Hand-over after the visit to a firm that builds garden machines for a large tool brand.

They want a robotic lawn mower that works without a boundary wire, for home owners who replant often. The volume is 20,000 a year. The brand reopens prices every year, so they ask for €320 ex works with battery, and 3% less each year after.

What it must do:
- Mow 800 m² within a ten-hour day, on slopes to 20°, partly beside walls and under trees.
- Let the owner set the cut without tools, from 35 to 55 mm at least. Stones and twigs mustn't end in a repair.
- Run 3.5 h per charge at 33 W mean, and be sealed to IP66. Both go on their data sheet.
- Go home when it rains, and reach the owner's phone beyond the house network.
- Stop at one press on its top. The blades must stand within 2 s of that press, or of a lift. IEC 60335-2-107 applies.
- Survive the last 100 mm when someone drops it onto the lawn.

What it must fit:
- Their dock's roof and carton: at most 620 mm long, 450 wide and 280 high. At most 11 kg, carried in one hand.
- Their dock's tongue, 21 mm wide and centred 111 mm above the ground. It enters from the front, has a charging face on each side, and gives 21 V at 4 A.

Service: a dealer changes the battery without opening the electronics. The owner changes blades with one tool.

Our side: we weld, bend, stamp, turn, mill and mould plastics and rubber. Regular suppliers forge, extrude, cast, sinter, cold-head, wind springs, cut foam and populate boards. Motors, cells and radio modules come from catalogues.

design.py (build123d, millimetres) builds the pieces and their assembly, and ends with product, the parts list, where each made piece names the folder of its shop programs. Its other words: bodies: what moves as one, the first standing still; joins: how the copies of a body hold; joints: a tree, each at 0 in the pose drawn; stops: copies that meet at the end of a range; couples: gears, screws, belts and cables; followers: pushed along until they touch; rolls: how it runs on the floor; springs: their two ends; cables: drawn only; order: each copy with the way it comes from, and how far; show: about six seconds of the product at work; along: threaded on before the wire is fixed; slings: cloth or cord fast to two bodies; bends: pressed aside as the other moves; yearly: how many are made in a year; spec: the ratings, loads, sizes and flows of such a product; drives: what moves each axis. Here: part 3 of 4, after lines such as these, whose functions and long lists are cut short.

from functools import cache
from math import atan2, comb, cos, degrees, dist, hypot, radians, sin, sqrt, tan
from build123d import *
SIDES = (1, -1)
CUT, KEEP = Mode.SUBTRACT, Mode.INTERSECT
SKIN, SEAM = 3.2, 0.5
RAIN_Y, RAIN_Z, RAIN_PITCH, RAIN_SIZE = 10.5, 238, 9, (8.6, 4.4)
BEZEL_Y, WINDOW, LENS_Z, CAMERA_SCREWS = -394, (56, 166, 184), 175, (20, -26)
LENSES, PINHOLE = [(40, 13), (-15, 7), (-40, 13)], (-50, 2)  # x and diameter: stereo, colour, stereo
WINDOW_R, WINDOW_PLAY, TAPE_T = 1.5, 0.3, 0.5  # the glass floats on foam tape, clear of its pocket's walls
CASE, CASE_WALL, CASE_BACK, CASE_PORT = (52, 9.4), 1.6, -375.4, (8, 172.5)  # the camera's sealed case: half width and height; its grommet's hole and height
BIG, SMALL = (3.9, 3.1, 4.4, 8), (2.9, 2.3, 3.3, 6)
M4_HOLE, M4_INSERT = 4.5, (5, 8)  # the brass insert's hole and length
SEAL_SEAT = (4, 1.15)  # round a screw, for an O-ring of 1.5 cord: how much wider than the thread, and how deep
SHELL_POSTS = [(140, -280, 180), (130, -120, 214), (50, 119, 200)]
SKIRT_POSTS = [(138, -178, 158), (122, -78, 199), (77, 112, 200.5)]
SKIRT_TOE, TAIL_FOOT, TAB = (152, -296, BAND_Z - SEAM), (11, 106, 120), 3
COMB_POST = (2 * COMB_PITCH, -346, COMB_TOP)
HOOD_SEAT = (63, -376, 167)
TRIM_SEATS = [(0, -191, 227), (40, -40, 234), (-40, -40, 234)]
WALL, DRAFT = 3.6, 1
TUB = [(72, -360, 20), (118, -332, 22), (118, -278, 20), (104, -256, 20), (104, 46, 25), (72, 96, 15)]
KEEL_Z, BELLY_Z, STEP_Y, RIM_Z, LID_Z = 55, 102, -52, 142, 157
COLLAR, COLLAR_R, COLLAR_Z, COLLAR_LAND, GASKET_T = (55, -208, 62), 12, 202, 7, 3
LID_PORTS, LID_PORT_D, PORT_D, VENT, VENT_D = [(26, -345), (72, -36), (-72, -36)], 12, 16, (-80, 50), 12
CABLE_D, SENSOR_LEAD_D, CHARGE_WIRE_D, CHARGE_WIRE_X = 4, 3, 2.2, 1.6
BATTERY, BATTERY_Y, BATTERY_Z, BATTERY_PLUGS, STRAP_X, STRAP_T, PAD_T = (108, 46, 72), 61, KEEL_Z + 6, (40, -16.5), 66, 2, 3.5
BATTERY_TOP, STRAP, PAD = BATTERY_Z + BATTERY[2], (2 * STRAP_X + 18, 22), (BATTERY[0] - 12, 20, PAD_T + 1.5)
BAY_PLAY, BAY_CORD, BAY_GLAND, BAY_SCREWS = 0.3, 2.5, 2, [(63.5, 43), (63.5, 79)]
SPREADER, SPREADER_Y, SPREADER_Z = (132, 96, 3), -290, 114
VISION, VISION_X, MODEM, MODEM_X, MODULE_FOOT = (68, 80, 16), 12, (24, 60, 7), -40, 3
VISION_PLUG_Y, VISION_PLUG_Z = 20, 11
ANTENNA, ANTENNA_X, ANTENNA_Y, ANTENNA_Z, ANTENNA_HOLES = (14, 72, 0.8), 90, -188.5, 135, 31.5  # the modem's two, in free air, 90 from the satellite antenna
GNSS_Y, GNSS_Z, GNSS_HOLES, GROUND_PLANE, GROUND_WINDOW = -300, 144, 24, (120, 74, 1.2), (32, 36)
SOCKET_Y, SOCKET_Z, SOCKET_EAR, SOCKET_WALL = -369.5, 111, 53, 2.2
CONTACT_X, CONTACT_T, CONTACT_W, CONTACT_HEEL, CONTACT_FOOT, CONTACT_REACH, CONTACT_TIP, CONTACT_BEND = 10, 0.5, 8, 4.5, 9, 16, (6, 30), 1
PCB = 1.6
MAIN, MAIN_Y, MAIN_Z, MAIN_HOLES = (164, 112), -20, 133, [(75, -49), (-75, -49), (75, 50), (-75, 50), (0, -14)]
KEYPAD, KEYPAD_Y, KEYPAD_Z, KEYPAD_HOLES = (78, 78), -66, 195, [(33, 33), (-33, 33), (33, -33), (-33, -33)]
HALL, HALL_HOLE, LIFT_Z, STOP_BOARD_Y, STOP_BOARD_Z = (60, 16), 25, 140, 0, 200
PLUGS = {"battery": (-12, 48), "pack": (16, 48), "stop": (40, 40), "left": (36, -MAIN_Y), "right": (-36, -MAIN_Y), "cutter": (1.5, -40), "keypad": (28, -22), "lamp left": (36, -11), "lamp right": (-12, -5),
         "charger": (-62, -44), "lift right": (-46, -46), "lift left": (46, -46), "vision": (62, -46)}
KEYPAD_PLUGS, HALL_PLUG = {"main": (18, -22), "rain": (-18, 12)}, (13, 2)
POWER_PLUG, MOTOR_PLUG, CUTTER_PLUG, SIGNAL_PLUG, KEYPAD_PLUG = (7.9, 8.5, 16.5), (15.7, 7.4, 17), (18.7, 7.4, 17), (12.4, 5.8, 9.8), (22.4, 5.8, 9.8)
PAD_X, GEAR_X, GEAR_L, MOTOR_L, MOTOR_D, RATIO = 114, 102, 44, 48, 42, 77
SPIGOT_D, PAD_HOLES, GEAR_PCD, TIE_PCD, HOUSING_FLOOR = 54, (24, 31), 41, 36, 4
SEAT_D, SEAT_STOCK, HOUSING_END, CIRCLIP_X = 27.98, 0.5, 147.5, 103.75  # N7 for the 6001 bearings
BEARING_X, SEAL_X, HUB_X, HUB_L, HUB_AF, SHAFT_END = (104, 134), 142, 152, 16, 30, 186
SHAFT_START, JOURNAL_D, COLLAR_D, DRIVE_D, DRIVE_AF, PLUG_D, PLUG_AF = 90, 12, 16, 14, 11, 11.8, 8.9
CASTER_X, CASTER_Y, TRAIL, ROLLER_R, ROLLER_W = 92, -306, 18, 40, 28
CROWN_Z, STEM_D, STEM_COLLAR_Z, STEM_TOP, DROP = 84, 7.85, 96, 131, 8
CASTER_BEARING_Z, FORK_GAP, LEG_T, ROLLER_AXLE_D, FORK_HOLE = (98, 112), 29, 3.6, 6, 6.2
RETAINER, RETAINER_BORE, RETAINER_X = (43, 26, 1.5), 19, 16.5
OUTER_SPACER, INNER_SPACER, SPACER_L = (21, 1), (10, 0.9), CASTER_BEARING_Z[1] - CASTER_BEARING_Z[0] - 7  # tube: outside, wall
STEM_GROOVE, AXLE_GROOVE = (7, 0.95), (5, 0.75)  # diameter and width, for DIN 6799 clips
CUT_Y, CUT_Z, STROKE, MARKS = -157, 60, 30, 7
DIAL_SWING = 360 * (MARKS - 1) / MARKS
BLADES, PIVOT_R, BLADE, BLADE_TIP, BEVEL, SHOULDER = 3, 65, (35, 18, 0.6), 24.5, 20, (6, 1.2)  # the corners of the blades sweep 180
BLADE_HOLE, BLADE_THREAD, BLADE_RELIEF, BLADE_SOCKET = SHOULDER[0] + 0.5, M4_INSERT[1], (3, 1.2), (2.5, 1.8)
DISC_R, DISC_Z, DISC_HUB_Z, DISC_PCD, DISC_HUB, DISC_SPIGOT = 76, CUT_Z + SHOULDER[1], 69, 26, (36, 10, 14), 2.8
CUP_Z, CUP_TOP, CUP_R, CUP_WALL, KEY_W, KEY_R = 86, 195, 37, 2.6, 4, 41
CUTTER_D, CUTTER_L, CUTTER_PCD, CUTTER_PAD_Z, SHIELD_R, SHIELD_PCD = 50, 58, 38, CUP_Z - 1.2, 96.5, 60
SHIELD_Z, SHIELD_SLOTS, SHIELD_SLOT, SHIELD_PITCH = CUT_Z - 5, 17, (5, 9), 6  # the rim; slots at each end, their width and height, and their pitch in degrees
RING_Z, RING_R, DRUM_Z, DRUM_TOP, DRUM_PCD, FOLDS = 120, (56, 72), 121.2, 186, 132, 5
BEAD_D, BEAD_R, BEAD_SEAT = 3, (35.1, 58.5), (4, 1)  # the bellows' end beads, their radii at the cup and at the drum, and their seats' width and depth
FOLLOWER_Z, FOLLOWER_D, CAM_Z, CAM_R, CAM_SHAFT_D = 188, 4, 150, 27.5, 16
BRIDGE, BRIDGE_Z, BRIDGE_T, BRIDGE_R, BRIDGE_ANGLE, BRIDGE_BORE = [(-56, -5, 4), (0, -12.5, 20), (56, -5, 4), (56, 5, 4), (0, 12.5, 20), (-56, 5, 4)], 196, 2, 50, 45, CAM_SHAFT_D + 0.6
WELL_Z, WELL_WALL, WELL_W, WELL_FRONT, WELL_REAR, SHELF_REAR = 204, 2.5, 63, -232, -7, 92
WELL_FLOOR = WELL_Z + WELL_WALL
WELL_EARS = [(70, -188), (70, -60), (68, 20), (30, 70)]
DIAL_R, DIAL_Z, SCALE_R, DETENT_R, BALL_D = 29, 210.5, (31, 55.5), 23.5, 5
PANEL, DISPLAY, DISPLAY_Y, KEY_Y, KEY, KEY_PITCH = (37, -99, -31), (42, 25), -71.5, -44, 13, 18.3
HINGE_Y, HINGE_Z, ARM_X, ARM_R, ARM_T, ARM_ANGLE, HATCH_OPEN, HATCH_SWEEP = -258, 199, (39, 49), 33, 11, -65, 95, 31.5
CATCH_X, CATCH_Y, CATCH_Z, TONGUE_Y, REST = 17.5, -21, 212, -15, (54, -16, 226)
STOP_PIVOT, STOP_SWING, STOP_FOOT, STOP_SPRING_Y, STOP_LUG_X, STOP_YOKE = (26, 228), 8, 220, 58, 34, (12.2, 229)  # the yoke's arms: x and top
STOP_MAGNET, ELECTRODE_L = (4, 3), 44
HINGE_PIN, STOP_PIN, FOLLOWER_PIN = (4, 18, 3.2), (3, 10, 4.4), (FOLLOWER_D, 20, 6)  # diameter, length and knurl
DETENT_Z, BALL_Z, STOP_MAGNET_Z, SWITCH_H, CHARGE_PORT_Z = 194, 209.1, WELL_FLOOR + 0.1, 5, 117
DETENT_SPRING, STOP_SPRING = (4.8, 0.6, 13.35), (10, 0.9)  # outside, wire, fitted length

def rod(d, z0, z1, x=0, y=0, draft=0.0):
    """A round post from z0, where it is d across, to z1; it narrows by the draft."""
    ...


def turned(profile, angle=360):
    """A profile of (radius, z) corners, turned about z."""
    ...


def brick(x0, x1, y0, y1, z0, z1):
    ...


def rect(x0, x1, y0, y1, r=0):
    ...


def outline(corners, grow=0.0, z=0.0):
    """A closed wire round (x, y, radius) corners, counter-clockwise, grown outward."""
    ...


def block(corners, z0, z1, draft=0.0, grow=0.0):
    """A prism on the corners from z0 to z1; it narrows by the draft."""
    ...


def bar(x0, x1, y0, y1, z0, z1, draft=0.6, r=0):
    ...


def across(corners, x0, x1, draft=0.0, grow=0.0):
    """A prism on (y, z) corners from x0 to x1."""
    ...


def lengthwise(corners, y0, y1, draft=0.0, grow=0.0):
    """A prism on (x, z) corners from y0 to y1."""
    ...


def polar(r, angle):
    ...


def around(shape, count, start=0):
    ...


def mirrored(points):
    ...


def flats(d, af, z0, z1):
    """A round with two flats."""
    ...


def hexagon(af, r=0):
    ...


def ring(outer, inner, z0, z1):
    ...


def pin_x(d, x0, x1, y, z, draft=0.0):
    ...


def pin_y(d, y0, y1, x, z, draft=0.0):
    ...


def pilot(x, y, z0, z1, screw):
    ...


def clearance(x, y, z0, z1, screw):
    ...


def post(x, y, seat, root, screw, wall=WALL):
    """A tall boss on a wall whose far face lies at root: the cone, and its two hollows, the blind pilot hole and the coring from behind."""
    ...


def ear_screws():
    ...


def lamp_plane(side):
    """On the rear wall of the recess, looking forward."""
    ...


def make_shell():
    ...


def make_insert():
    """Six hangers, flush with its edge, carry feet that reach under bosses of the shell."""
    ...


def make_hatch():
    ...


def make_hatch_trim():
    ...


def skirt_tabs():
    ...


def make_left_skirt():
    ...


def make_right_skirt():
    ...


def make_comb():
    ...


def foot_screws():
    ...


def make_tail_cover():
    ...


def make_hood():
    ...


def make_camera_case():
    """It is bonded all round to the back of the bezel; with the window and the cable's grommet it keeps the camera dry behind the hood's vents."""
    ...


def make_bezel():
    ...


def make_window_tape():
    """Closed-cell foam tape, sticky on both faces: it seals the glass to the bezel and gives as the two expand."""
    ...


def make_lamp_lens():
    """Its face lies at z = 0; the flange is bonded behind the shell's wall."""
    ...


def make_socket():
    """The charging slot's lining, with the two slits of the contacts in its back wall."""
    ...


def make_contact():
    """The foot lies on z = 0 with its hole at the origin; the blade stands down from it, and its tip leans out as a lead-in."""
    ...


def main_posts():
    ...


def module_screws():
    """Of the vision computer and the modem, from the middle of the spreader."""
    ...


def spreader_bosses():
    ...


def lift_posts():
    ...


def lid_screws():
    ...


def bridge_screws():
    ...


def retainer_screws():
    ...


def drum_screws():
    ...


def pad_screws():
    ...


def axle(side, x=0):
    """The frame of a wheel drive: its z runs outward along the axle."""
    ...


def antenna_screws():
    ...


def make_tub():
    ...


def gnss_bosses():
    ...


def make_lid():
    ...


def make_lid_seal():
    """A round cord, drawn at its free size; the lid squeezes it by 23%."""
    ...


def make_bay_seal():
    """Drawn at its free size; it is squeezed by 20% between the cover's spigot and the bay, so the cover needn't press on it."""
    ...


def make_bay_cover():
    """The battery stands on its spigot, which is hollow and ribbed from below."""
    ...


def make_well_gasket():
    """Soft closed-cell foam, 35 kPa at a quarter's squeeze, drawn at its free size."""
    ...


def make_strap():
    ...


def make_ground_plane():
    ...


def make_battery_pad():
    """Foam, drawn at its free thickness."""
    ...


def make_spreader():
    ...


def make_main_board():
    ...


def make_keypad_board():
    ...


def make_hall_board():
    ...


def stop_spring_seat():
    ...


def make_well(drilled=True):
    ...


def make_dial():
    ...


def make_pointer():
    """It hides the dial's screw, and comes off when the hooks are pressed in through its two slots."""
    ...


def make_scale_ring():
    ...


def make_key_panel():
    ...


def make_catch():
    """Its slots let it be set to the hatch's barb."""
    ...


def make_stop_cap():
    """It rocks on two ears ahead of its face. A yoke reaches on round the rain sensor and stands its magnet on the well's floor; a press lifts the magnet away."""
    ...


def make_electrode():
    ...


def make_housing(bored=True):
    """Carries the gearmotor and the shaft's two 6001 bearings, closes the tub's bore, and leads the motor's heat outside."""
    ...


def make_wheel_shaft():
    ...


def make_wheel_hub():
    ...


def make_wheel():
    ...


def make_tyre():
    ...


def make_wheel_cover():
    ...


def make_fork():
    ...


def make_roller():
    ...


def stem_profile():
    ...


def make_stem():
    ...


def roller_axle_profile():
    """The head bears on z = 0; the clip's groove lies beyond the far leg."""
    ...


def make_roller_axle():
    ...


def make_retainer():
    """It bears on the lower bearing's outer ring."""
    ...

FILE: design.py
def spacer(outer, wall):
    with BuildPart() as tube:
        add(ring(outer, outer - 2 * wall, 0, SPACER_L))
    return tube.part


def make_outer_spacer():
    return spacer(*OUTER_SPACER)


def make_inner_spacer():
    return spacer(*INNER_SPACER)


# ---- Cutter; z is the height, and the origin lies under the disc ----
def cup_r(z):
    return CUP_R + (z - CUP_Z) * tan(radians(0.6))


def make_cup(drilled=True):
    floor, key_z, bell = CUP_Z + 3, DRUM_Z + 2, CUTTER_D / 2 + 0.02
    with BuildPart() as cup:
        add([rod(2 * CUP_R, CUP_Z, CUP_TOP, draft=-0.6), rod(26.6, CUP_Z + 1, CUP_Z - 6, draft=1), *around(rod(9, CUP_Z + 1, CUTTER_PAD_Z, CUTTER_PCD / 2), 4, 45)])
        add([bar(s * (CUP_R - 1), s * KEY_R, -KEY_W / 2 + 0.5, KEY_W / 2 - 0.5, key_z, CUP_TOP, -0.6) for s in SIDES])
        add(pin_y(9, -CUP_R + 1, -KEY_R - 1, 0, FOLLOWER_Z, 1))
        add(rod(2 * (CUP_R - CUP_WALL), floor, CUP_TOP + 1, draft=-0.6), mode=CUT)
        add(around(rod(SMALL[3], floor + 9, floor - 1, SHIELD_PCD / 2, 0, -0.6), 4))
        # A rebate round the floor seats the bellows' lower bead
        add(ring(2 * CUP_R + 2, 2 * BEAD_R[0] - BEAD_D - 0.4, CUP_Z, CUP_Z + BEAD_SEAT[1]), mode=CUT)
        # Four ribs centre the motor's end bell on the seal
        add(around(Rot(0, 0, -3) * turned([(bell, floor - 1), (bell + 3, floor - 1), (bell + 3, floor + 4), (bell + 0.6, floor + 4), (bell, floor + 3)], 6), 4))
        # Seat of the shaft's lip seal, the motor's screws with their O-rings, the shield's screws, the cable's notch and the follower's hole
        add([rod(22, floor, floor - 7), rod(12, floor - 7, CUP_Z - 7), *around(pilot(SHIELD_PCD / 2, 0, CUP_Z, floor + 7, SMALL), 4)], mode=CUT)
        add([hole for shape in (rod(M4_HOLE, CUTTER_PAD_Z, floor, CUTTER_PCD / 2), rod(4 + SEAL_SEAT[0], floor - SEAL_SEAT[1], floor, CUTTER_PCD / 2)) for hole in around(shape, 4, 45)], mode=CUT)
        add(lengthwise([(-6, 163, 4), (6, 163, 4), (7, CUP_TOP + 1), (-7, CUP_TOP + 1)], 30, 45), mode=CUT)
        add(pin_y(FOLLOWER_D - (0 if drilled else 0.6), -30, -45, 0, FOLLOWER_Z), mode=CUT)
    return cup.part

def make_drum():
    bore, flange = cup_r(DRUM_Z + STROKE) + 0.25, DRUM_Z + 3
    posts = [post(x, y, BRIDGE_Z, DRUM_Z, SMALL, 3) for x, y in bridge_screws()]
    with BuildPart() as drum:
        add([rod(2 * RING_R[1], DRUM_Z, flange), rod(2 * bore + 6.8, flange - 1, DRUM_TOP, draft=0.6)])
        add([bar(s * bore, s * (KEY_R + 4.2), -5.2, 5.2, flange - 1, DRUM_TOP, 0.6, 1.5) for s in SIDES])
        rib = Plane.XZ * block([(bore + 1, flange - 1), (58, flange - 1), (58, flange + 1), (bore + 1, flange + 34)], -1.5, 1.5)
        add([Rot(0, 0, way) * rib.intersect(bar(0, 70, -1.2, 1.2, DRUM_Z, DRUM_TOP, 0.6)).solid() for way in (30, 62, 118, 150, 210, 242, 298, 330)])
        # The groove of the bellows' upper bead, and a band over it that keeps the flange's thickness
        (groove, depth), bead = BEAD_SEAT, 2 * BEAD_R[1]
        add(ring(bead + groove + 3, bead - groove - 3, flange, flange + depth))
        add(ring(bead + groove, bead - groove, DRUM_Z, DRUM_Z + depth), mode=CUT)
        # Two posts, tied to the wall, carry the cam's bridge
        add([cone for cone, _ in posts] + around(bar(bore + 0.5, BRIDGE_R, -1.4, 1.4, flange - 1, DRUM_TOP - 2), 2, BRIDGE_ANGLE))
        add([hollow for _, hollows in posts for hollow in hollows], mode=CUT)
        add([rod(2 * bore, DRUM_Z, DRUM_TOP + 1, draft=-0.6), bar(-KEY_R - 0.9, KEY_R + 0.9, -KEY_W / 2, KEY_W / 2, DRUM_Z, DRUM_TOP + 1, -0.6)], mode=CUT)
        add([lengthwise([(-6, z, 4), (6, z, 4), (7, DRUM_TOP + 1), (-7, DRUM_TOP + 1)], y, 1.6 * y) for y, z in ((30, 130), (-30, FOLLOWER_Z - STROKE - 6))], mode=CUT)
        add([clearance(x, y, DRUM_Z - 1, flange + 1, BIG) for x, y in drum_screws()], mode=CUT)
    return drum.part


def make_cam():
    """A face cam of 35 mm lead: the cup's follower pin rides on its edge."""
    high, r, rise = FOLLOWER_Z - FOLLOWER_D / 2 - 0.04, CAM_SHAFT_D / 2, STROKE / DIAL_SWING
    over_edge = Solid.make_loft([Rot(0, 0, -90 - turn) * (Plane.XZ * outline(rect(CAM_R - 7, CAM_R + 2, high - rise * turn, high - rise * turn + 40))) for turn in range(-14, 323, 12)])
    gap = [polar(15, -81), polar(40, -81), polar(40, -49), polar(15, -49)]
    with BuildPart() as cam:
        add(rod(2 * CAM_R, CAM_Z, high + 2, draft=0.6))
        add(rod(2 * CAM_R - 7, CAM_Z + 3, high + 3, draft=-0.6), mode=CUT)
        add([over_edge, block(gap, CAM_Z + 3, high + 5, -0.6)], mode=CUT)
        add([turned([(0, CAM_Z + 1), (r + 1.6, CAM_Z + 1), (r + 1.1, BRIDGE_Z - 0.3), (r + 0.08, BRIDGE_Z - 0.3), (r - 0.04, WELL_FLOOR + 1.4), (r - 0.6, WELL_FLOOR + 2), (0, WELL_FLOOR + 2)]), flats(8, 6, WELL_FLOOR, DIAL_Z + 4)])
        add([turned([(0, CAM_Z), (r - 1.4, CAM_Z), (r - 1.9, BRIDGE_Z - 3), (r - 2.8, BRIDGE_Z - 1), (r - 2.9, 203), (0, 203)]), pilot(0, 0, DIAL_Z + 4, 205.5, SMALL)], mode=CUT)
    return cam.part


def make_bridge():
    """It centres the cam's shaft under the well's bearing. A push-on washer over it holds up cam and carriage while the dial is off."""
    with BuildPart() as bridge:
        add(block(BRIDGE, 0, BRIDGE_T))
        add([rod(BRIDGE_BORE, 0, BRIDGE_T), *[clearance(s * BRIDGE_R, 0, 0, BRIDGE_T, SMALL) for s in SIDES]], mode=CUT)
    return bridge.part


def bellows_beads():
    """(radius, z) of the lower bead, between shield and cup, and of the upper one, between tub and drum."""
    return [(r, (under + over + BEAD_SEAT[1]) / 2) for r, under, over in zip(BEAD_R, (CUTTER_PAD_Z, RING_Z), (CUP_Z, DRUM_Z))]


def make_bellows():
    """Each end is a round bead, drawn at its free size; drum and shield squeeze them by 27%. The folds are so soft (about 3 N over the stroke) that the carriage's 9 N draws them out."""
    foot, top, small, large, t = CUP_Z - 1.2, RING_Z, KEY_R + 2, RING_R[0] - 2, 1
    pitch = (top - foot - 0.1) / (2 * FOLDS)
    levels = [foot + 0.75 + pitch * k for k in range(2 * FOLDS + 1)]
    ends = [BEAD_R[0], *[small + pitch / 2 if k % 2 else large - pitch / 2 for k in range(2 * FOLDS)], BEAD_R[1]]
    with BuildPart() as bellows:
        with BuildSketch(Plane.XZ):
            with BuildLine():
                for k, z in enumerate(levels):
                    Line((ends[k], z), (ends[k + 1], z))
                for k, z in enumerate(levels[:-1]):
                    ThreePointArc((ends[k + 1], z), (small if k % 2 else large, z + pitch / 2), (ends[k + 1], z + pitch))
                offset(amount=t / 2)
            make_face()
            with Locations(*bellows_beads()):
                Circle(BEAD_D / 2)
        revolve(axis=Axis.Z)
    return bellows.part


def shield_slots():
    """Too narrow for a finger; the grass comes in upright through the front ones, and the clippings leave through the rear ones."""
    w, h = SHIELD_SLOT
    slot = bar(SHIELD_R - 6, SHIELD_R + 2, -w / 2, w / 2, SHIELD_Z, SHIELD_Z + h, 3)
    return [Rot(0, 0, 90 * s + (k - (SHIELD_SLOTS - 1) / 2) * SHIELD_PITCH) * slot for s in SIDES for k in range(SHIELD_SLOTS)]


def make_shield():
    """It rides with the disc, so its rim encloses the blades' tips and ends 5 below them at every height of cut."""
    r, seat = SHIELD_R, CUP_Z - 1.2
    with BuildPart() as shield:
        add(turned([(24.5, CUP_Z), (24.5, CUP_Z - 3), (44, CUP_Z - 3.6), (r - 11, 74), (r - 3.4, 70), (r - 3, SHIELD_Z), (r, SHIELD_Z), (r - 0.6, 71.4), (r - 10, 76.3), (44.2, seat), (CUP_R - 3.6, seat), (CUP_R - 3.6, CUP_Z)]))
        add(around(rod(7, CUP_Z - 3.3, CUP_Z - 1, SHIELD_PCD / 2), 4))
        add(around(clearance(SHIELD_PCD / 2, 0, CUP_Z - 5, CUP_Z + 1, SMALL), 4) + shield_slots(), mode=CUT)
    return shield.part


def make_disc():
    z, hub = DISC_Z, DISC_HUB_Z
    with BuildPart() as disc:
        add(turned([(DISC_HUB[2] / 2 + 0.05, hub), (DISC_HUB[2] / 2 + 0.05, hub - 3), (21, hub - 3), (34, z), (DISC_R - 1, z), (DISC_R, z + 1), (DISC_R - 0.1, z + 6), (DISC_R - 2.4, z + 6), (DISC_R - 2.5, z + 3), (34.6, z + 3), (21.6, hub)]))
        add(around(rod(10.4, z + 1, z + M4_INSERT[1] + 1, PIVOT_R, 0, 0.6), BLADES) + around(bar(27, DISC_R - 1.5, -1, 1, z + 2.8, z + 6), 2 * BLADES))
        add(around(rod(M4_INSERT[0], z - 1, z + 10, PIVOT_R), BLADES) + around(rod(M4_HOLE, hub - 4, hub + 1, DISC_PCD / 2), 3, 60), mode=CUT)
    return disc.part


def make_disc_hub():
    """The bore takes the motor's 8 mm shaft; an M4 set screw bears in its flat, whose lower end keeps the hub from sliding off."""
    d, h, spigot = DISC_HUB
    with BuildPart() as hub:
        add(turned([(4, -DISC_SPIGOT), (spigot / 2 - 0.4, -DISC_SPIGOT), (spigot / 2, 0.4 - DISC_SPIGOT), (spigot / 2, 0), (d / 2 - 0.4, 0), (d / 2, 0.4), (d / 2, h - 0.4), (d / 2 - 0.4, h), (4, h)]))
        add([*around(rod(4, 0, h, DISC_PCD / 2), 3, 60), pin_x(4, 0, d / 2 + 1, 0, h / 2)], mode=CUT)
    return hub.part


def make_blade():
    """The pivot is the origin; both long edges are bevelled, so that the disc may run either way."""
    length, w, t = BLADE
    with BuildPart() as blade:
        with BuildSketch():
            with Locations((BLADE_TIP - length / 2, 0)):
                RectangleRounded(length, w, 0.5)
            Circle(BLADE_HOLE / 2, mode=CUT)
        extrude(amount=t)
        add([across([(s * w / 2, 0), (s * w / 2, 1), (s * (w / 2 - 1 / tan(radians(BEVEL))), 1)][::s], -20, 30) for s in SIDES], mode=CUT)
    return blade.part


def blade_screw_profile():
    """The blade lies on the head, at z = 0; M4."""
    (d, h), (neck, relief) = SHOULDER, BLADE_RELIEF
    return [(0, -2.6), (4, -2.6), (4.8, -1.8), (4.8, 0), (d / 2, 0), (d / 2, h), (neck / 2, h), (neck / 2, h + relief), (2, h + relief), (2, h + BLADE_THREAD - 0.5), (1.5, h + BLADE_THREAD), (0, h + BLADE_THREAD)]


def make_blade_screw():
    profile, (af, deep) = blade_screw_profile(), BLADE_SOCKET
    with BuildPart() as screw:
        add(turned(profile))
        add(block(hexagon(af), profile[0][1], profile[0][1] + deep), mode=CUT)
    return screw.part


# ---- Springs ----
def make_detent_spring():
    outer, wire, length = DETENT_SPRING
    with BuildPart() as spring:
        add(ring(outer, outer - 2 * wire, 0, length))
    return spring.part


def make_stop_spring():
    outer, wire = STOP_SPRING
    with BuildPart() as spring:
        add(ring(outer, outer - 2 * wire, 0, stop_spring_seat() - WELL_FLOOR))
    return spring.part


# ---- Standard parts ----
def cross_recess(d, top):
    return [bar(-a, a, -b, b, top + 0.1, top - 0.45 * d, 8) for a, b in ((0.5 * d, 0.13 * d), (0.13 * d, 0.5 * d))]


def pan_screw(d, length, head, height, point):
    tip = [(0.1 * d, -length), (d / 2, 0.8 * d - length)] if point else [(0.39 * d, -length), (d / 2, 0.12 * d - length)]
    with BuildPart() as screw:
        add(turned([(0, -length), *tip, (d / 2, 0), (head / 2, 0), (head / 2, 0.55 * height), (0.43 * head, 0.83 * height), (0.32 * head, height), (0, height)]))
        add(cross_recess(d, height), mode=CUT)
    return screw.part


def set_screw(d, length):
    with BuildPart() as screw:
        add(turned([(0, -length), (0.39 * d, -length), (d / 2, 0.12 * d - length), (d / 2, 0), (0, 0)]))
        add(block(hexagon(d / 2), 0, -3), mode=CUT)
    return screw.part


def lock_nut():
    """ISO 7040 M10."""
    with BuildPart() as nut:
        add(block(hexagon(16), 0, 8.4))
        add(turned([(5, 0), (8, 0), (9.4, 1), (9.4, 7.4), (8, 8.4), (5, 8.4)]), mode=KEEP)
        add(turned([(5, 8.4), (7.5, 8.4), (7.5, 10.4), (6.4, 11.4), (5, 11.4)]))
    return nut.part


def disc_magnet(d, length):
    c = d / 20
    return turned([(0, 0), (d / 2 - c, 0), (d / 2, c), (d / 2, length - c), (d / 2 - c, length), (0, length)])


def knurled_pin(d, length, knurl):
    """For a hole of d; the knurl starts at z = 0, and is drawn as a band."""
    body, band, c = d / 2 - 0.02, d / 2 + 0.04, d / 10
    return turned([(0, 0), (band - c, 0), (band, c), (band, knurl - c), (body, knurl), (body, length - c), (body - c, length), (0, length)])


def push_on_washer(shaft):
    """Self-locking: its six tongues bite into the shaft."""
    with BuildPart() as lock:
        add(ring(shaft + 12, shaft - 0.08, 0, 0.4))
        add(around(brick(0, shaft / 2 + 3, -0.8, 0.8, 0, 0.4), 6), mode=CUT)
    return lock.part


def e_clip(groove, outside, thickness):
    with BuildPart() as clip:
        add(ring(outside, groove, 0, thickness))
        add(block([(0, -0.42 * groove), (groove / 2, -0.42 * groove), (outside, -0.7 * groove), (outside, 0.7 * groove), (groove / 2, 0.42 * groove), (0, 0.42 * groove)], -1, 1), mode=CUT)
    return clip.part


def circlip():
    """DIN 471 for a 12 mm shaft."""
    with BuildPart() as clip:
        add([rod(15, 0, 1, -0.3), *[rod(3.2, 0, 1, 6.6, 2.4 * s) for s in SIDES]])
        add([rod(11.5, 0, 1), brick(0, 10, -0.6, 0.6, 0, 1), *[rod(1.2, 0, 1, 6.9, 2.4 * s) for s in SIDES]], mode=CUT)
    return clip.part


def bearing_rings(bore, outside, width, shoulder):
    # The row of balls is drawn as a bead on the inner ring, and the seals as part of the outer one
    r, land, mid = outside / 2, shoulder / 2, width / 2
    bead = lambda play: [(land + 0.3 * bool(play), mid - 1.4 - play), (land + 1 + play, mid - 0.6 - play), (land + 1 + play, mid + 0.6 + play), (land + 0.3 * bool(play), mid + 1.4 + play)]
    return (turned([(bore / 2, 0), (land, 0), *bead(0), (land, width), (bore / 2, width)]),
            turned([(land + 0.3, 0), (r - 0.3, 0), (r, 0.3), (r, width - 0.3), (r - 0.3, width), (land + 0.3, width), *bead(0.02)[::-1]]))


def lip_seal(bore, outside, width):
    """Its open side lies on z = 0; the rubber jacket is over size, as in DIN 3760."""
    r, big = bore / 2, outside / 2 + 0.13
    return turned([(big - 1.2, 0), (big, 0), (big, width), (r + 0.4, width), (r + 0.6, width / 2), (r - 0.2, 1.2), (r + 0.5, 0.4), (r + 1.8, 0.4), (r + 1.8, width - 1.4), (big - 1.2, width - 1.4)])


def o_ring(bore, cord):
    return Solid.make_torus((bore + cord) / 2, cord / 2)


def grommet(hole, wall, *bores):
    """In a wall between z = 0 and -wall. Its waist is drawn at its free size, its bores (x, diameter) as stretched round the cables."""
    r, lip = 1.09 * hole / 2, hole / 8
    with BuildPart() as seal:
        add(turned([(0, -wall - lip), (r - 0.7 * lip, -wall - lip), (r + 0.2, -wall), (r, -wall), (r, 0), (r + 0.9 * lip, 0), (r + 0.9 * lip, 0.6 * lip), (0.6 * r, lip), (0, lip)]))
        add([rod(d, -wall - lip, lip, x) for x, d in bores], mode=CUT)
    return seal.part


def lid_socket():
    """Its flange lies on z = 0 over an O-ring; the keyed, angled plug in it leads its cable toward +y."""
    r, gland = LID_PORT_D / 2, SEAL_SEAT[1]
    with BuildPart() as socket:
        add(turned([(0, -8.5), (r - 0.5, -8.5), (r, -8), (r, gland), (8.1, gland), (8.1, 0), (9, 0), (9, 3), (5.5, 3), (5.5, 13), (4.5, 14), (0, 14)]))
        add(pin_y(8, 0, 13, 0, 9))
    return socket.part


def socket_nut():
    with BuildPart() as nut:
        add(block(hexagon(15, 1), 0, 3))
        add(rod(LID_PORT_D, 0, 3), mode=CUT)
    return nut.part


def pin_socket():
    """A slit socket, pushed 5 deep onto a rain electrode; its bore is 0.04 under the pin."""
    with BuildPart() as sleeve:
        add(turned([(0, -7), (1.2, -7), (2, -4), (2, 5), (1.23, 5), (1.23, 0), (0, 0)]))
        add(brick(-0.25, 0.25, -3, 3, 0, 5), mode=CUT)
    return sleeve.part


def membrane_vent():
    r, gland = VENT_D / 2 - 0.1, SEAL_SEAT[1]
    with BuildPart() as vent:
        add(turned([(r - 1.2, -WALL - 3), (r - 0.3, -WALL - 3), (r + 0.5, -WALL - 0.05), (r, -WALL - 0.05), (r, gland), (8.1, gland), (8.1, 0), (9, 0), (9, 4.5), (7.5, 5.5), (0, 5.5), (0, 2), (r - 1.2, 2)]))
        add(around(brick(8, 10, -1.5, 1.5, 2.5, 4), 6), mode=CUT)
    return vent.part


def led():
    with BuildPart() as lamp:
        add([rod(5.8, 0, 1), rod(5, 1, 6.1), Solid.make_sphere(2.5, Plane.XY.offset(6.1), 0, 90)])
        add([brick(s, 1.5 * s, -0.25, 0.25, -4, 0) for s in SIDES])
    return lamp.part


def lamp_plug():
    """It grips the lamp's two legs."""
    with BuildPart() as socket:
        add(turned([(0, -9), (2.6, -9), (3.5, -6), (3.5, 0), (0, 0)]))
        add([brick(s, 1.5 * s, -0.22, 0.22, -5, 0) for s in SIDES], mode=CUT)
    return socket.part


def plug(size, lying=False):
    """A socket with its keyed, latched plug in it; one that lies leads its cable toward -y."""
    w, depth, length = size
    with BuildPart() as pair_:
        add([bar(-w / 2, w / 2, -depth / 2, depth / 2, 0, 0.6 * length, 0), bar(0.9 - w / 2, w / 2 - 0.9, 0.7 - depth / 2, depth / 2 - 0.7, 0, length, 0, 0.5)])
        add(bar(-1.5, 1.5, depth / 2 - 1, depth / 2 + 1, 0.3 * length, 0.9 * length, 0))
    with BuildPart() as placed:
        add(Pos(0, 0, depth / 2) * Rot(90, 0, 0) * pair_.part if lying else pair_.part)
    return placed.part


# ---- Bought units ----
def wheel_motor_case():
    """Stator between two end bells, with the Hall sensors in the rear one; z as for the wheel drives."""
    r, face = MOTOR_D / 2, GEAR_X - GEAR_L
    end = face - MOTOR_L
    with BuildPart() as case:
        add(turned([(0, end), (r, end), (r, end + 11), (r - 0.5, end + 11), (r - 0.5, face - 8), (r, face - 8), (r, face), (11, face), (11, face + 1.5), (0, face + 1.5)]))
        add(pin_x(8, -r + 3, -r - 1, 0, end + 5))
        add(turned([(0, end + 3), (2.55, end + 3), (2.55, end + 11), (10.3, end + 11), (10.3, face - 6), (2.55, face - 6), (2.55, face + 2), (0, face + 2)]), mode=CUT)
        add(around(rod(3.2, end, face, TIE_PCD / 2), 4, 45), mode=CUT)
    return case.part


def wheel_motor_rotor():
    face = GEAR_X - GEAR_L
    end = face - MOTOR_L
    with BuildPart() as rotor:
        add(turned([(0, end + 3.1), (2.5, end + 3.1), (2.5, end + 11.1), (10, end + 11.1), (10, face - 6.1), (2.5, face - 6.1), (2.5, face + 9.5), (2, face + 10), (0, face + 10)]))
        add(brick(2, 3, -3, 3, face + 3, face + 10), mode=CUT)
    return rotor.part


def gearbox_case():
    """The ring gear, with the flange that the bearing housing is screwed to."""
    r, start = MOTOR_D / 2, GEAR_X - GEAR_L
    with BuildPart() as case:
        add(turned([(11.05, start), (r, start), (r, GEAR_X - 7), (24, GEAR_X - 7), (24, GEAR_X), (10.05, GEAR_X), (10.05, SHAFT_START - 4), (15.3, SHAFT_START - 4), (15.3, start + 3), (11.05, start + 3)]))
        add(around(rod(3, GEAR_X, GEAR_X - 6.5, GEAR_PCD / 2), 4, 45) + around(rod(3, start, start + 14, TIE_PCD / 2), 4, 45), mode=CUT)
    return case.part


def gearbox_sun():
    start = GEAR_X - GEAR_L
    with BuildPart() as sun:
        add(rod(10, start + 3.1, start + 10.5))
        add(rod(5, start, start + 11).cut(brick(2, 3, -3, 3, start, start + 11)), mode=CUT)
    return sun.part


def gearbox_output():
    """The planet carriers, with a socket for the wheel shaft's two flats."""
    gear = GEAR_X - GEAR_L
    with BuildPart() as output:
        add(turned([(0, gear + 10.6), (5.1, gear + 10.6), (5.1, gear + 3.1), (15, gear + 3.1), (15, SHAFT_START - 4.1), (10, SHAFT_START - 4.1), (10, GEAR_X - 1), (0, GEAR_X - 1)]))
        add(flats(PLUG_D + 0.06, PLUG_AF + 0.16, SHAFT_START - 0.5, GEAR_X), mode=CUT)
    return output.part


def cutter_motor_case():
    r, face = CUTTER_D / 2, CUP_Z + 3
    top = face + CUTTER_L
    with BuildPart() as case:
        add(turned([(4.05, face), (r - 1, face), (r, face + 1), (r, face + 9), (r - 0.6, face + 9), (r - 0.6, top - 10), (r, top - 10), (r, top - 2), (r - 2, top), (0, top), (0, top - 3), (4.05, top - 3),
                    (4.05, top - 12), (13.3, top - 12), (13.3, face + 10), (4.05, face + 10)]))
        add(bar(-5, 5, r - 2, r + 9, top - 22, top - 12, 0, 1.5))
        add(around(rod(4, face, face + 7, CUTTER_PCD / 2), 4, 45), mode=CUT)
    return case.part


def cutter_motor_rotor():
    face, end = CUP_Z + 3, DISC_HUB_Z - 2
    top = face + CUTTER_L
    with BuildPart() as rotor:
        add(turned([(0, end), (3.5, end), (4, end + 0.5), (4, face + 10.1), (13, face + 10.1), (13, top - 12.1), (4, top - 12.1), (4, top - 3.1), (0, top - 3.1)]))
        add(brick(3.5, 5, -4, 4, DISC_HUB_Z + DISC_HUB[1] / 2 - 2.2, DISC_HUB_Z + DISC_HUB[1]), mode=CUT)
    return rotor.part


def battery_pack():
    """Ten 18650 cells potted in a case with their protection board; it is unplugged at its top once it is out of the bay."""
    (w, d, h), (x, y) = BATTERY, BATTERY_PLUGS
    with BuildPart() as pack:
        add(bar(-w / 2, w / 2, -d / 2, d / 2, 0, h, 0, 6))
        add([Pos(-x, y, h) * plug(POWER_PLUG), Pos(x, y, h) * plug(SIGNAL_PLUG)])
        add([bar(groove - 1, groove + 1, s * (d / 2 - 1), s * d, 24, h - 6, 0) for groove in (-32, -11, 11, 32) for s in SIDES], mode=CUT)
    return pack.part


def module(size, holes, fins=0):
    """A shielded module on a foot with screw holes."""
    w, d, h = size
    with BuildPart() as unit:
        add([bar(-w / 2, w / 2, -d / 2, d / 2, 0, MODULE_FOOT, 0, 3), bar(1 - w / 2, w / 2 - 1, 9 - d / 2, d / 2 - 9, 0, h, 0, 2)])
        add([clearance(x, y, 0, h, SMALL) for x, y in holes] + [bar(6 * k - 3 * fins + 1.5, 6 * k - 3 * fins + 4.5, -d, d, h - 5, h, 0) for k in range(fins)], mode=CUT)
    return unit.part


def vision_computer():
    """With the plugs of the camera's lead on its right side and of the receiver's on its left."""
    with BuildPart() as unit:
        add(module(VISION, [(x - VISION_X, y) for x, y in module_screws()[:4]], 9))
        add([Pos(s * (VISION[0] / 2 - 2), VISION_PLUG_Y, VISION_PLUG_Z) * Rot(0, 90 * s, 0) * Rot(0, 0, 90 * s) * plug(SIGNAL_PLUG) for s in SIDES])
    return unit.part


def antenna():
    w, length, t = ANTENNA
    with BuildPart() as unit:
        add(bar(-w / 2, w / 2, -length / 2, length / 2, 0, t, 0, 2))
        add([clearance(0, s * ANTENNA_HOLES, 0, t, SMALL) for s in SIDES], mode=CUT)
    return unit.part


def gnss_receiver():
    w = GNSS_HOLES + 4
    with BuildPart() as unit:
        add([bar(-w, w, -w, w, 0, PCB, 0, 3), bar(-18, 18, -18, 18, PCB, PCB + 4, 0, 4), bar(-12.5, 12.5, -12.5, 12.5, PCB, PCB + 7.5, 0, 3), bar(-14, 14, -16, 16, -6, 0, 0, 1)])
        add([clearance(x, y - GNSS_Y, 0, PCB, SMALL) for x, y in gnss_bosses()], mode=CUT)
    return unit.part


def camera():
    """Three lenses on one carrier, which bears on the bezel's bosses; its cable plugs in at the back."""
    face = BEZEL_Y + 9
    with BuildPart() as unit:
        add([lengthwise(rect(-49, 49, LENS_Z - 7, LENS_Z + 7, 2), face, face + 2.5), lengthwise(rect(-8, 8, CASE_PORT[1] - 3.5, CASE_PORT[1] + 3.5, 1), face, face + 6)])
        add([pin_y(d - 0.4, face, BEZEL_Y + 0.3, x, LENS_Z) for x, d in LENSES])
        add([pin_y(SMALL[2], face, face + 3, x, LENS_Z) for x in CAMERA_SCREWS] + [pin_y(0.6 * d, BEZEL_Y, BEZEL_Y + 1, x, LENS_Z, 30) for x, d in LENSES], mode=CUT)
    return unit.part


def display():
    """It stands on its pin header on the keypad board, and its screen fills the well's window."""
    (w, d), top = DISPLAY, WELL_Z - KEYPAD_Z - PCB
    with BuildPart() as unit:
        add([bar(-5.1, 5.1, -d / 2 - 3.8, -d / 2 - 1.3, 0, top - 1, 0), bar(-w / 2 - 2, w / 2 + 2, -d / 2 - 4, d / 2 + 2, top - 1.6, top, 0, 1), bar(0.2 - w / 2, w / 2 - 0.2, 0.2 - d / 2, d / 2 - 0.2, top, top + 2.3, 0)])
    return unit.part


# ---- Assembly ----
def facing(x, y, z, way):
    """The place of a part whose own z points the given way; a screw's head lies on that side."""
    turn = {"up": (0, 0, 0), "down": (180, 0, 0), "rear": (-90, 0, 0), "front": (90, 0, 0), "left": (0, 90, 0), "right": (0, -90, 0)}[way]
    return Location((x, y, z), turn)


def outward(side):
    return "left" if side > 0 else "right"


CUTTER = Pos(0, CUT_Y)
CASTERS = [Pos(s * CASTER_X, CASTER_Y) for s in SIDES]
PIVOTS = [(*polar(PIVOT_R, k * 360 / BLADES), k * 360 / BLADES) for k in range(BLADES)]
# Each Hall board faces its magnet's south pole, and has its plug on the back. The switches close above 20.5 mT and open under 11 mT, and open means stop:
# a caster gives 35 mT on the ground and 5 mT dropped; the stop cap 28 mT at rest, 10 mT at 5 degrees and 6 mT pressed home.
HALL_BOARDS = [*[facing(s * CASTER_X, CASTER_Y, LIFT_Z + PCB, "down") * Rot(0, 0, -90 * s) for s in SIDES], Pos(0, STOP_BOARD_Y, STOP_BOARD_Z) * Rot(0, 0, 180)]
ANTENNAS = [Pos(s * ANTENNA_X, ANTENNA_Y, ANTENNA_Z) for s in SIDES]
SOCKETS = [Pos(x, y, LID_Z) for x, y in LID_PORTS]
HALL_PLUGS = [board * Pos(*HALL_PLUG) * Rot(0, 180, 0) for board in HALL_BOARDS]
CUTTER_SCREWS, GEARBOX_SCREWS = ([polar(pcd / 2, 45 + 90 * k) for k in range(4)] for pcd in (CUTTER_PCD, GEAR_PCD))
FORK_W, MODULE_Z, TUB_FRONT = FORK_GAP / 2 + LEG_T + 0.35, SPREADER_Z + SPREADER[2], TUB[0][1] + (RIM_Z - CHARGE_PORT_Z) * tan(radians(DRAFT))


def on_main(*names):
    return [Pos(PLUGS[name][0], MAIN_Y + PLUGS[name][1], MAIN_Z + PCB) for name in names]


def under_keypad(name):
    return facing(KEYPAD_PLUGS[name][0], KEYPAD_Y + KEYPAD_PLUGS[name][1], KEYPAD_Z, "down")


if __name__ == "__main__":
    big, small = pan_screw(3.9, 13, 7.4, 3.24, True), pan_screw(2.9, 9.5, 5.5, 2.41, True)
    long_big, long_small, insert = pan_screw(3.9, 16, 7.4, 3.24, True), pan_screw(2.9, 13, 5.5, 2.41, True), ring(M4_INSERT[0], 4, -M4_INSERT[1], 0)
    m3, m4 = pan_screw(3, 8, 5.6, 2.4, False), pan_screw(4, 10, 8, 3.1, False)
    inner_6001, outer_6001 = bearing_rings(12, 28, 8, 17.1)
    inner_608, outer_608 = bearing_rings(8, 22, 7, 12.5)
    magnet, signal_plug, side_plug = disc_magnet(6, 3), plug(SIGNAL_PLUG), plug(SIGNAL_PLUG, True)

    def copies_of(piece, places):
        return [place * piece for place in places]

    def on_axles(piece, *places):
        return [axle(s) * place * piece for s in SIDES for place in places or [Pos()]]

    def on_casters(piece, *places):
        return [caster * place * piece for caster in CASTERS for place in places or [Pos()]]

    assembly = Compound(children=[
        Pos() * make_tub(),  # Tub-1
        Pos() * make_lid(),  # Lid-1
        Pos() * make_lid_seal(),  # Lid seal-1
        *[facing(x, y, RIM_Z + TAB, "up") * big for x, y in lid_screws()],  # Lid screw
        *copies_of(lid_socket(), SOCKETS),  # Lid socket
        *copies_of(socket_nut(), [place * Pos(0, 0, -WALL - 3) for place in SOCKETS]),  # Socket nut
        facing(0, TUB_FRONT, CHARGE_PORT_Z, "front") * grommet(PORT_D, WALL, *[(s * CHARGE_WIRE_X, CHARGE_WIRE_D) for s in SIDES]),  # Charging grommet-1
        Pos(*VENT, LID_Z) * membrane_vent(),  # Vent-1
        *copies_of(o_ring(12.5, 1.5), [Pos(x, y, LID_Z + SEAL_SEAT[1] / 2) for x, y in (VENT, *LID_PORTS)]),  # Lid O-ring
        Pos() * make_shell(),  # Shell-1
        *[facing(x, y, z - TAB, "down") * big for x, y, z in mirrored(SHELL_POSTS)],  # Shell screw
        Pos() * make_insert(),  # Top insert-1
        *[facing(x, y, z - SKIN, "down") * small for x, y, z in ear_screws()],  # Insert screw
        Pos() * make_left_skirt(),  # Left skirt-1
        Pos() * make_right_skirt(),  # Right skirt-1
        *[facing(x, y, z + TAB, "up") * big for x, y, z in mirrored(SKIRT_POSTS[:-1])],  # Skirt screw
        *[facing(x, y, z + TAB, "up") * long_big for x, y, z in mirrored(SKIRT_POSTS[-1:])],  # Tail screw
        *[facing(*spot, "down") * big for spot in mirrored(skirt_tabs()[-1:])],  # Toe screw
        Pos() * make_comb(),  # Comb-1
        *[facing(x, y, z - TAB, "down") * big for x, y, z in mirrored([COMB_POST])],  # Comb screw
        Pos() * make_tail_cover(),  # Tail cover-1
        *[facing(x, y + TAB, z, "rear") * small for x, y, z in foot_screws()],  # Foot screw
        Pos() * make_hood(),  # Camera hood-1
        *[facing(x, y, z - SKIN, "down") * small for x, y, z in mirrored([HOOD_SEAT])],  # Hood screw
        Pos() * make_bezel(),  # Camera bezel-1
        Pos(0, BEZEL_Y + TAPE_T, LENS_Z) * Rot(90, 0, 0) * make_window_tape(),  # Window tape-1
        Pos() * lengthwise(rect(-WINDOW[0], *WINDOW, WINDOW_R), BEZEL_Y, BEZEL_Y - 1.2),  # Camera window-1
        Pos() * camera(),  # Camera-1
        *[facing(x, BEZEL_Y + 11.5, LENS_Z, "rear") * small for x in CAMERA_SCREWS],  # Camera screw
        Pos() * make_camera_case(),  # Camera case-1
        facing(0, CASE_BACK, CASE_PORT[1], "rear") * grommet(CASE_PORT[0], CASE_WALL, (0, CABLE_D)),  # Camera grommet-1
        *copies_of(make_lamp_lens(), [lamp_plane(s).location for s in SIDES]),  # Lamp lens
        *copies_of(led(), [lamp_plane(s).location * Pos(0, 0, -10.5) for s in SIDES]),  # Lamp
        *copies_of(lamp_plug(), [lamp_plane(s).location * Pos(0, 0, -10.5) for s in SIDES]),  # Lamp plug
        Pos() * make_socket(),  # Charging socket-1
        *[facing(s * SOCKET_EAR, SOCKET_Y - SOCKET_WALL, SOCKET_Z, "front") * big for s in SIDES],  # Socket screw
        *copies_of(make_contact(), [facing(s * (CONTACT_X + CONTACT_FOOT), SOCKET_Y, SOCKET_Z, "rear") * Rot(0, 0, 90 - 90 * s) for s in SIDES]),  # Charging contact
        *[facing(s * (CONTACT_X + CONTACT_FOOT), SOCKET_Y + CONTACT_T, SOCKET_Z, "rear") * small for s in SIDES],  # Contact screw
        Pos(0, BATTERY_Y, BATTERY_Z) * battery_pack(),  # Battery-1
        Pos() * make_bay_cover(),  # Battery cover-1
        Pos() * make_bay_seal(),  # Battery seal-1
        *[facing(x, y, KEEL_Z, "down") * insert for x, y in mirrored(BAY_SCREWS)],  # Cover insert
        *[facing(x, y, KEEL_Z - TAB, "down") * m4 for x, y in mirrored(BAY_SCREWS)],  # Cover screw
        Pos(0, BATTERY_Y, BATTERY_TOP + (PAD_T - PAD[2]) / 2) * make_battery_pad(),  # Battery pad-1
        Pos(0, BATTERY_Y, BATTERY_TOP + PAD_T) * make_strap(),  # Battery strap-1
        *[facing(s * STRAP_X, BATTERY_Y, BATTERY_TOP + PAD_T + STRAP_T, "up") * big for s in SIDES],  # Strap screw
        Pos(0, MAIN_Y, MAIN_Z) * make_main_board(),  # Main board-1
        *[facing(x, y, MAIN_Z + PCB, "up") * small for x, y in main_posts()],  # Main board screw
        *copies_of(plug(POWER_PLUG), on_main("battery")),  # Battery plug
        *copies_of(plug(POWER_PLUG, True), on_main("charger")),  # Charging plug
        *copies_of(plug(MOTOR_PLUG), on_main("left", "right")),  # Motor plug
        *copies_of(plug(CUTTER_PLUG), on_main("cutter")),  # Cutter plug
        *copies_of(signal_plug, [*on_main("pack", "stop", "lamp left", "lamp right"), under_keypad("rain")]),  # Signal plug
        *copies_of(side_plug, [*on_main("lift left", "lift right", "vision"), *HALL_PLUGS]),  # Side plug
        *copies_of(plug(KEYPAD_PLUG), [*on_main("keypad"), under_keypad("main")]),  # Keypad plug
        *copies_of(make_hall_board(), HALL_BOARDS),  # Hall board
        *[facing(x, y, LIFT_Z + PCB, "up") * small for x, y in lift_posts()],  # Lift board screw

        Pos(0, SPREADER_Y, SPREADER_Z) * make_spreader(),  # Heat spreader-1
        Pos(VISION_X, SPREADER_Y, MODULE_Z) * vision_computer(),  # Vision computer-1
        Pos(MODEM_X, SPREADER_Y, MODULE_Z) * module(MODEM, [(0, y) for _, y in module_screws()[4:]]),  # Modem-1
        *[facing(x, y, MODULE_Z + MODULE_FOOT, "up") * long_small for x, y in spreader_bosses()],  # Module screw
        *copies_of(antenna(), ANTENNAS),  # Antenna
        *[facing(x, y, ANTENNA_Z + ANTENNA[2], "up") * small for x, y in antenna_screws()],  # Antenna screw
        Pos(0, GNSS_Y, GNSS_Z) * gnss_receiver(),  # Satellite receiver-1
        Pos(0, GNSS_Y, GNSS_Z - GROUND_PLANE[2]) * make_ground_plane(),  # Ground plane-1
        *[facing(x, y, GNSS_Z - GROUND_PLANE[2], "down") * small for x, y in gnss_bosses()],  # Receiver screw
        Pos() * make_well(),  # Control well-1
        Pos(0, 0, (COLLAR_Z + WELL_Z - GASKET_T) / 2) * make_well_gasket(),  # Well gasket-1
        *[facing(x, y, WELL_FLOOR, "up") * big for x, y in mirrored(WELL_EARS)],  # Well screw
        Pos(0, KEYPAD_Y, KEYPAD_Z) * make_keypad_board(),  # Keypad board-1
        *[facing(x, KEYPAD_Y + y, KEYPAD_Z, "down") * small for x, y in KEYPAD_HOLES],  # Keypad screw
        *[facing(s * HALL_HOLE, STOP_BOARD_Y, STOP_BOARD_Z, "down") * small for s in SIDES],  # Stop board screw
        Pos(0, DISPLAY_Y, KEYPAD_Z + PCB) * display(),  # Display-1
        Pos(0, DISPLAY_Y, WELL_FLOOR) * bar(-DISPLAY[0] / 2 - 2, DISPLAY[0] / 2 + 2, -DISPLAY[1] / 2 - 2, DISPLAY[1] / 2 + 2, 0, 1.1, 0, 1),  # Display glass-1
        Pos(0, 0, WELL_FLOOR) * make_key_panel(),  # Key panel-1
        Pos(0, CUT_Y, WELL_FLOOR) * make_scale_ring(),  # Scale ring-1
        *copies_of(make_electrode(), [Pos(s * RAIN_PITCH / 2, RAIN_Y, RAIN_Z) for s in SIDES]),  # Rain electrode
        *copies_of(pin_socket(), [Pos(s * RAIN_PITCH / 2, RAIN_Y, RAIN_Z - ELECTRODE_L) for s in SIDES]),  # Rain plug
        Pos() * make_catch(),  # Catch-1
        *[facing(s * CATCH_X, CATCH_Y, CATCH_Z + 1.5, "up") * small for s in SIDES],  # Catch screw
        Pos() * make_hatch(),  # Hatch-1
        Pos() * make_hatch_trim(),  # Hatch trim-1
        *[facing(x, y, z - SKIN, "down") * small for x, y, z in TRIM_SEATS],  # Trim screw
        *copies_of(knurled_pin(*HINGE_PIN), [facing(s * (ARM_X[1] + 4), HINGE_Y, HINGE_Z, outward(-s)) for s in SIDES]),  # Hinge pin
        Pos() * make_stop_cap(),  # Stop cap-1
        *copies_of(knurled_pin(*STOP_PIN), [facing(s * (STOP_LUG_X - 2.2), *STOP_PIVOT, outward(s)) for s in SIDES]),  # Stop pin
        Pos(0, STOP_SPRING_Y, WELL_FLOOR) * make_stop_spring(),  # Stop spring-1
        *on_casters(magnet, Pos(0, 0, STEM_TOP)),  # Magnet
        Pos(0, STOP_BOARD_Y, STOP_MAGNET_Z) * disc_magnet(*STOP_MAGNET),  # Stop magnet-1
        CUTTER * make_dial(),  # Dial-1
        CUTTER * make_pointer(),  # Pointer-1
        CUTTER * Pos(0, 0, DIAL_Z + 6) * small,  # Dial screw-1
        CUTTER * make_cam(),  # Height cam-1
        CUTTER * Location((0, 0, BRIDGE_Z), (0, 0, BRIDGE_ANGLE)) * make_bridge(),  # Cam bridge-1
        *[CUTTER * Pos(x, y, BRIDGE_Z + BRIDGE_T) * small for x, y in bridge_screws()],  # Bridge screw
        CUTTER * Pos(0, 0, BRIDGE_Z + BRIDGE_T + 0.3) * push_on_washer(CAM_SHAFT_D),  # Cam washer-1
        CUTTER * Pos(0, 0, WELL_FLOOR + 0.6) * o_ring(CAM_SHAFT_D, 2),  # Dial O-ring-1
        CUTTER * Pos(DETENT_R, 0, DETENT_Z) * make_detent_spring(),  # Detent spring-1
        CUTTER * Pos(DETENT_R, 0, BALL_Z) * Solid.make_sphere(BALL_D / 2),  # Detent ball-1
        CUTTER * make_drum(),  # Guide drum-1
        *[CUTTER * Pos(x, y, DRUM_Z + 3) * big for x, y in drum_screws()],  # Drum screw
        CUTTER * make_bellows(),  # Bellows-1
        CUTTER * make_cup(),  # Motor cup-1
        CUTTER * facing(0, -KEY_R - 1, FOLLOWER_Z, "rear") * knurled_pin(*FOLLOWER_PIN),  # Follower pin-1
        CUTTER * facing(0, 0, CUP_Z + 3, "down") * lip_seal(8, 22, 7),  # Cutter seal-1
        CUTTER * cutter_motor_case(),  # Cutter motor-1
        CUTTER * cutter_motor_rotor(),  # Cutter rotor-1
        *[CUTTER * facing(x, y, CUTTER_PAD_Z, "down") * m4 for x, y in CUTTER_SCREWS],  # Cutter motor screw
        *copies_of(o_ring(4, 1.5), [CUTTER * Pos(x, y, CUP_Z + 3 - SEAL_SEAT[1] / 2) for x, y in CUTTER_SCREWS]),  # Cutter O-ring
        CUTTER * make_shield(),  # Blade shield-1
        *[CUTTER * facing(*polar(SHIELD_PCD / 2, 90 * k), CUP_Z - 3.3, "down") * small for k in range(4)],  # Shield screw
        CUTTER * Pos(0, 0, DISC_HUB_Z) * make_disc_hub(),  # Disc hub-1
        CUTTER * facing(3.5 + 10, 0, DISC_HUB_Z + DISC_HUB[1] / 2, "left") * set_screw(4, 10),  # Set screw-1
        CUTTER * make_disc(),  # Cutting disc-1
        *[CUTTER * facing(*polar(DISC_PCD / 2, 60 + 120 * k), DISC_HUB_Z - 3, "down") * m4 for k in range(3)],  # Disc screw
        *copies_of(insert, [CUTTER * facing(x, y, DISC_Z, "down") for x, y, _ in PIVOTS]),  # Blade insert
        *copies_of(make_blade(), [CUTTER * Pos(x, y, CUT_Z) * Rot(0, 0, turn) for x, y, turn in PIVOTS]),  # Blade
        *copies_of(make_blade_screw(), [CUTTER * Pos(x, y, CUT_Z) for x, y, _ in PIVOTS]),  # Blade screw
        *on_axles(make_housing()),  # Bearing housing
        *on_axles(big, *[Pos(x, y, PAD_X + 3) for x, y in pad_screws()]),  # Housing screw
        *on_axles(o_ring(SPIGOT_D - 0.5, 2.5), Pos(0, 0, PAD_X - 1.7)),  # Housing O-ring
        *on_axles(wheel_motor_case()),  # Wheel motor
        *on_axles(wheel_motor_rotor()),  # Wheel rotor
        *on_axles(pan_screw(3, 60, 5.6, 2.4, False), *[facing(*polar(TIE_PCD / 2, 45 + 90 * k), GEAR_X - GEAR_L - MOTOR_L, "down") for k in range(4)]),  # Tie screw
        *on_axles(gearbox_case()),  # Gearbox
        *on_axles(gearbox_sun()),  # Gearbox sun
        *on_axles(gearbox_output()),  # Gearbox output
        *on_axles(m3, *[Pos(x, y, GEAR_X + HOUSING_FLOOR) for x, y in GEARBOX_SCREWS]),  # Gearbox screw
        *on_axles(o_ring(3, 1.5), *[Pos(x, y, GEAR_X + SEAL_SEAT[1] / 2) for x, y in GEARBOX_SCREWS]),  # Gearbox O-ring
        *on_axles(outer_6001, *[Pos(0, 0, x) for x in BEARING_X]),  # Wheel bearing outer
        *on_axles(inner_6001, *[Pos(0, 0, x) for x in BEARING_X]),  # Wheel bearing inner
        *on_axles(lip_seal(COLLAR_D, 28, 5), Pos(0, 0, SEAL_X + 0.3)),  # Wheel seal
        *on_axles(make_wheel_shaft()),  # Wheel shaft
        *on_axles(circlip(), Pos(0, 0, CIRCLIP_X - 1.05)),  # Circlip
        *on_axles(make_wheel_hub(), Pos(0, 0, HUB_X)),  # Wheel hub
        *on_axles(make_wheel()),  # Wheel
        *on_axles(make_tyre()),  # Tyre
        *on_axles(ring(20, 10.5, 0, 2), Pos(0, 0, HUB_X + HUB_L + 3)),  # Wheel washer
        *on_axles(lock_nut(), Pos(0, 0, HUB_X + HUB_L + 5)),  # Wheel nut
        *on_axles(make_wheel_cover()),  # Wheel cover
        *on_casters(outer_608, *[Pos(0, 0, z) for z in CASTER_BEARING_Z]),  # Caster bearing outer
        *on_casters(inner_608, *[Pos(0, 0, z) for z in CASTER_BEARING_Z]),  # Caster bearing inner
        *on_casters(make_outer_spacer(), Pos(0, 0, CASTER_BEARING_Z[0] + 7)),  # Outer spacer
        *on_casters(make_inner_spacer(), Pos(0, 0, CASTER_BEARING_Z[0] + 7)),  # Inner spacer
        *on_casters(make_retainer(), Pos(0, 0, CASTER_BEARING_Z[0] - RETAINER[2])),  # Bearing retainer
        *[facing(x, y, CASTER_BEARING_Z[0] - RETAINER[2], "down") * small for x, y in retainer_screws()],  # Retainer screw
        *on_casters(make_stem()),  # Caster stem
        *on_casters(e_clip(STEM_GROOVE[0], 14, 0.9), Pos(0, 0, stem_profile()[1])),  # Stem clip
        *on_casters(make_fork()),  # Caster fork
        *on_casters(make_roller(), facing(0, TRAIL, ROLLER_R, "left")),  # Roller
        *on_casters(make_roller_axle(), facing(FORK_W, TRAIL, ROLLER_R, "left")),  # Roller axle
        *on_casters(e_clip(AXLE_GROOVE[0], 11, 0.7), facing(FORK_W + roller_axle_profile()[1] - 0.7, TRAIL, ROLLER_R, "left")),  # Axle clip
    ])


# ---- The product ----
def n(name, *numbers):
    """Copies of a piece: n("Pin", 3) is the third, n("Pin", 1, 4) the first to the fourth."""
    return [f"{name}-{k}" for k in range(numbers[0], numbers[-1] + 1)]


def made(folder, material, finish, **more):
    return {"folder": folder, "material": material, "finish": finish, **more}


def bought(name, material=None, finish=None, grams=None, **more):
    return {"bought": name, **{key: value for key, value in (("material", material), ("finish", finish), ("grams", grams)) if value}, **more}


def tapped(d, pitch, spots, z0, z1, male=False):
    return [{"male": male, "d": d, "pitch": pitch, "from": [x, y, z0], "to": [x, y, z1]} for x, y in spots]


def put(copies, way=None, travel=None):
    return {"put": [copies] if isinstance(copies, str) else copies, **({"from": list(way), "travel": travel} if way else {})}


def lead(d, finish, *corners, moving=0):
    """A cable through its corners, bent round each at three diameters and a little more; its first points may ride on the carriage."""
    corners = [Vector(c) for c in corners]
    ways = [(b - a).normalized() for a, b in zip(corners, corners[1:])]
    points = [(corners[0], ways[0])]
    for corner, before, after in zip(corners[1:], ways, ways[1:]):
        leg = 3.1 * d * tan(radians(before.get_angle(after)) / 2)
        points += [spot for spot in ((corner - before * leg, before), (corner + after * leg, after)) if (spot[0] - points[-1][0]).length > 1]
    points.append((corners[-1], ways[-1]))
    return {"d": d, "finish": finish, "through": [["carriage" if k < moving else "chassis", [round(v, 1) for v in at], [round(v, 3) for v in way]] for k, (at, way) in enumerate(points)]}


def standing(name, size, z=None):
    """The mouth of an upright plug on the main board, or the point over it at z."""
    return PLUGS[name][0], MAIN_Y + PLUGS[name][1], z or MAIN_Z + PCB + size[2]


def lying(name, size, y=None, x=0):
    return PLUGS[name][0] + x, y or MAIN_Y + PLUGS[name][1] - size[2], MAIN_Z + PCB + size[1] / 2
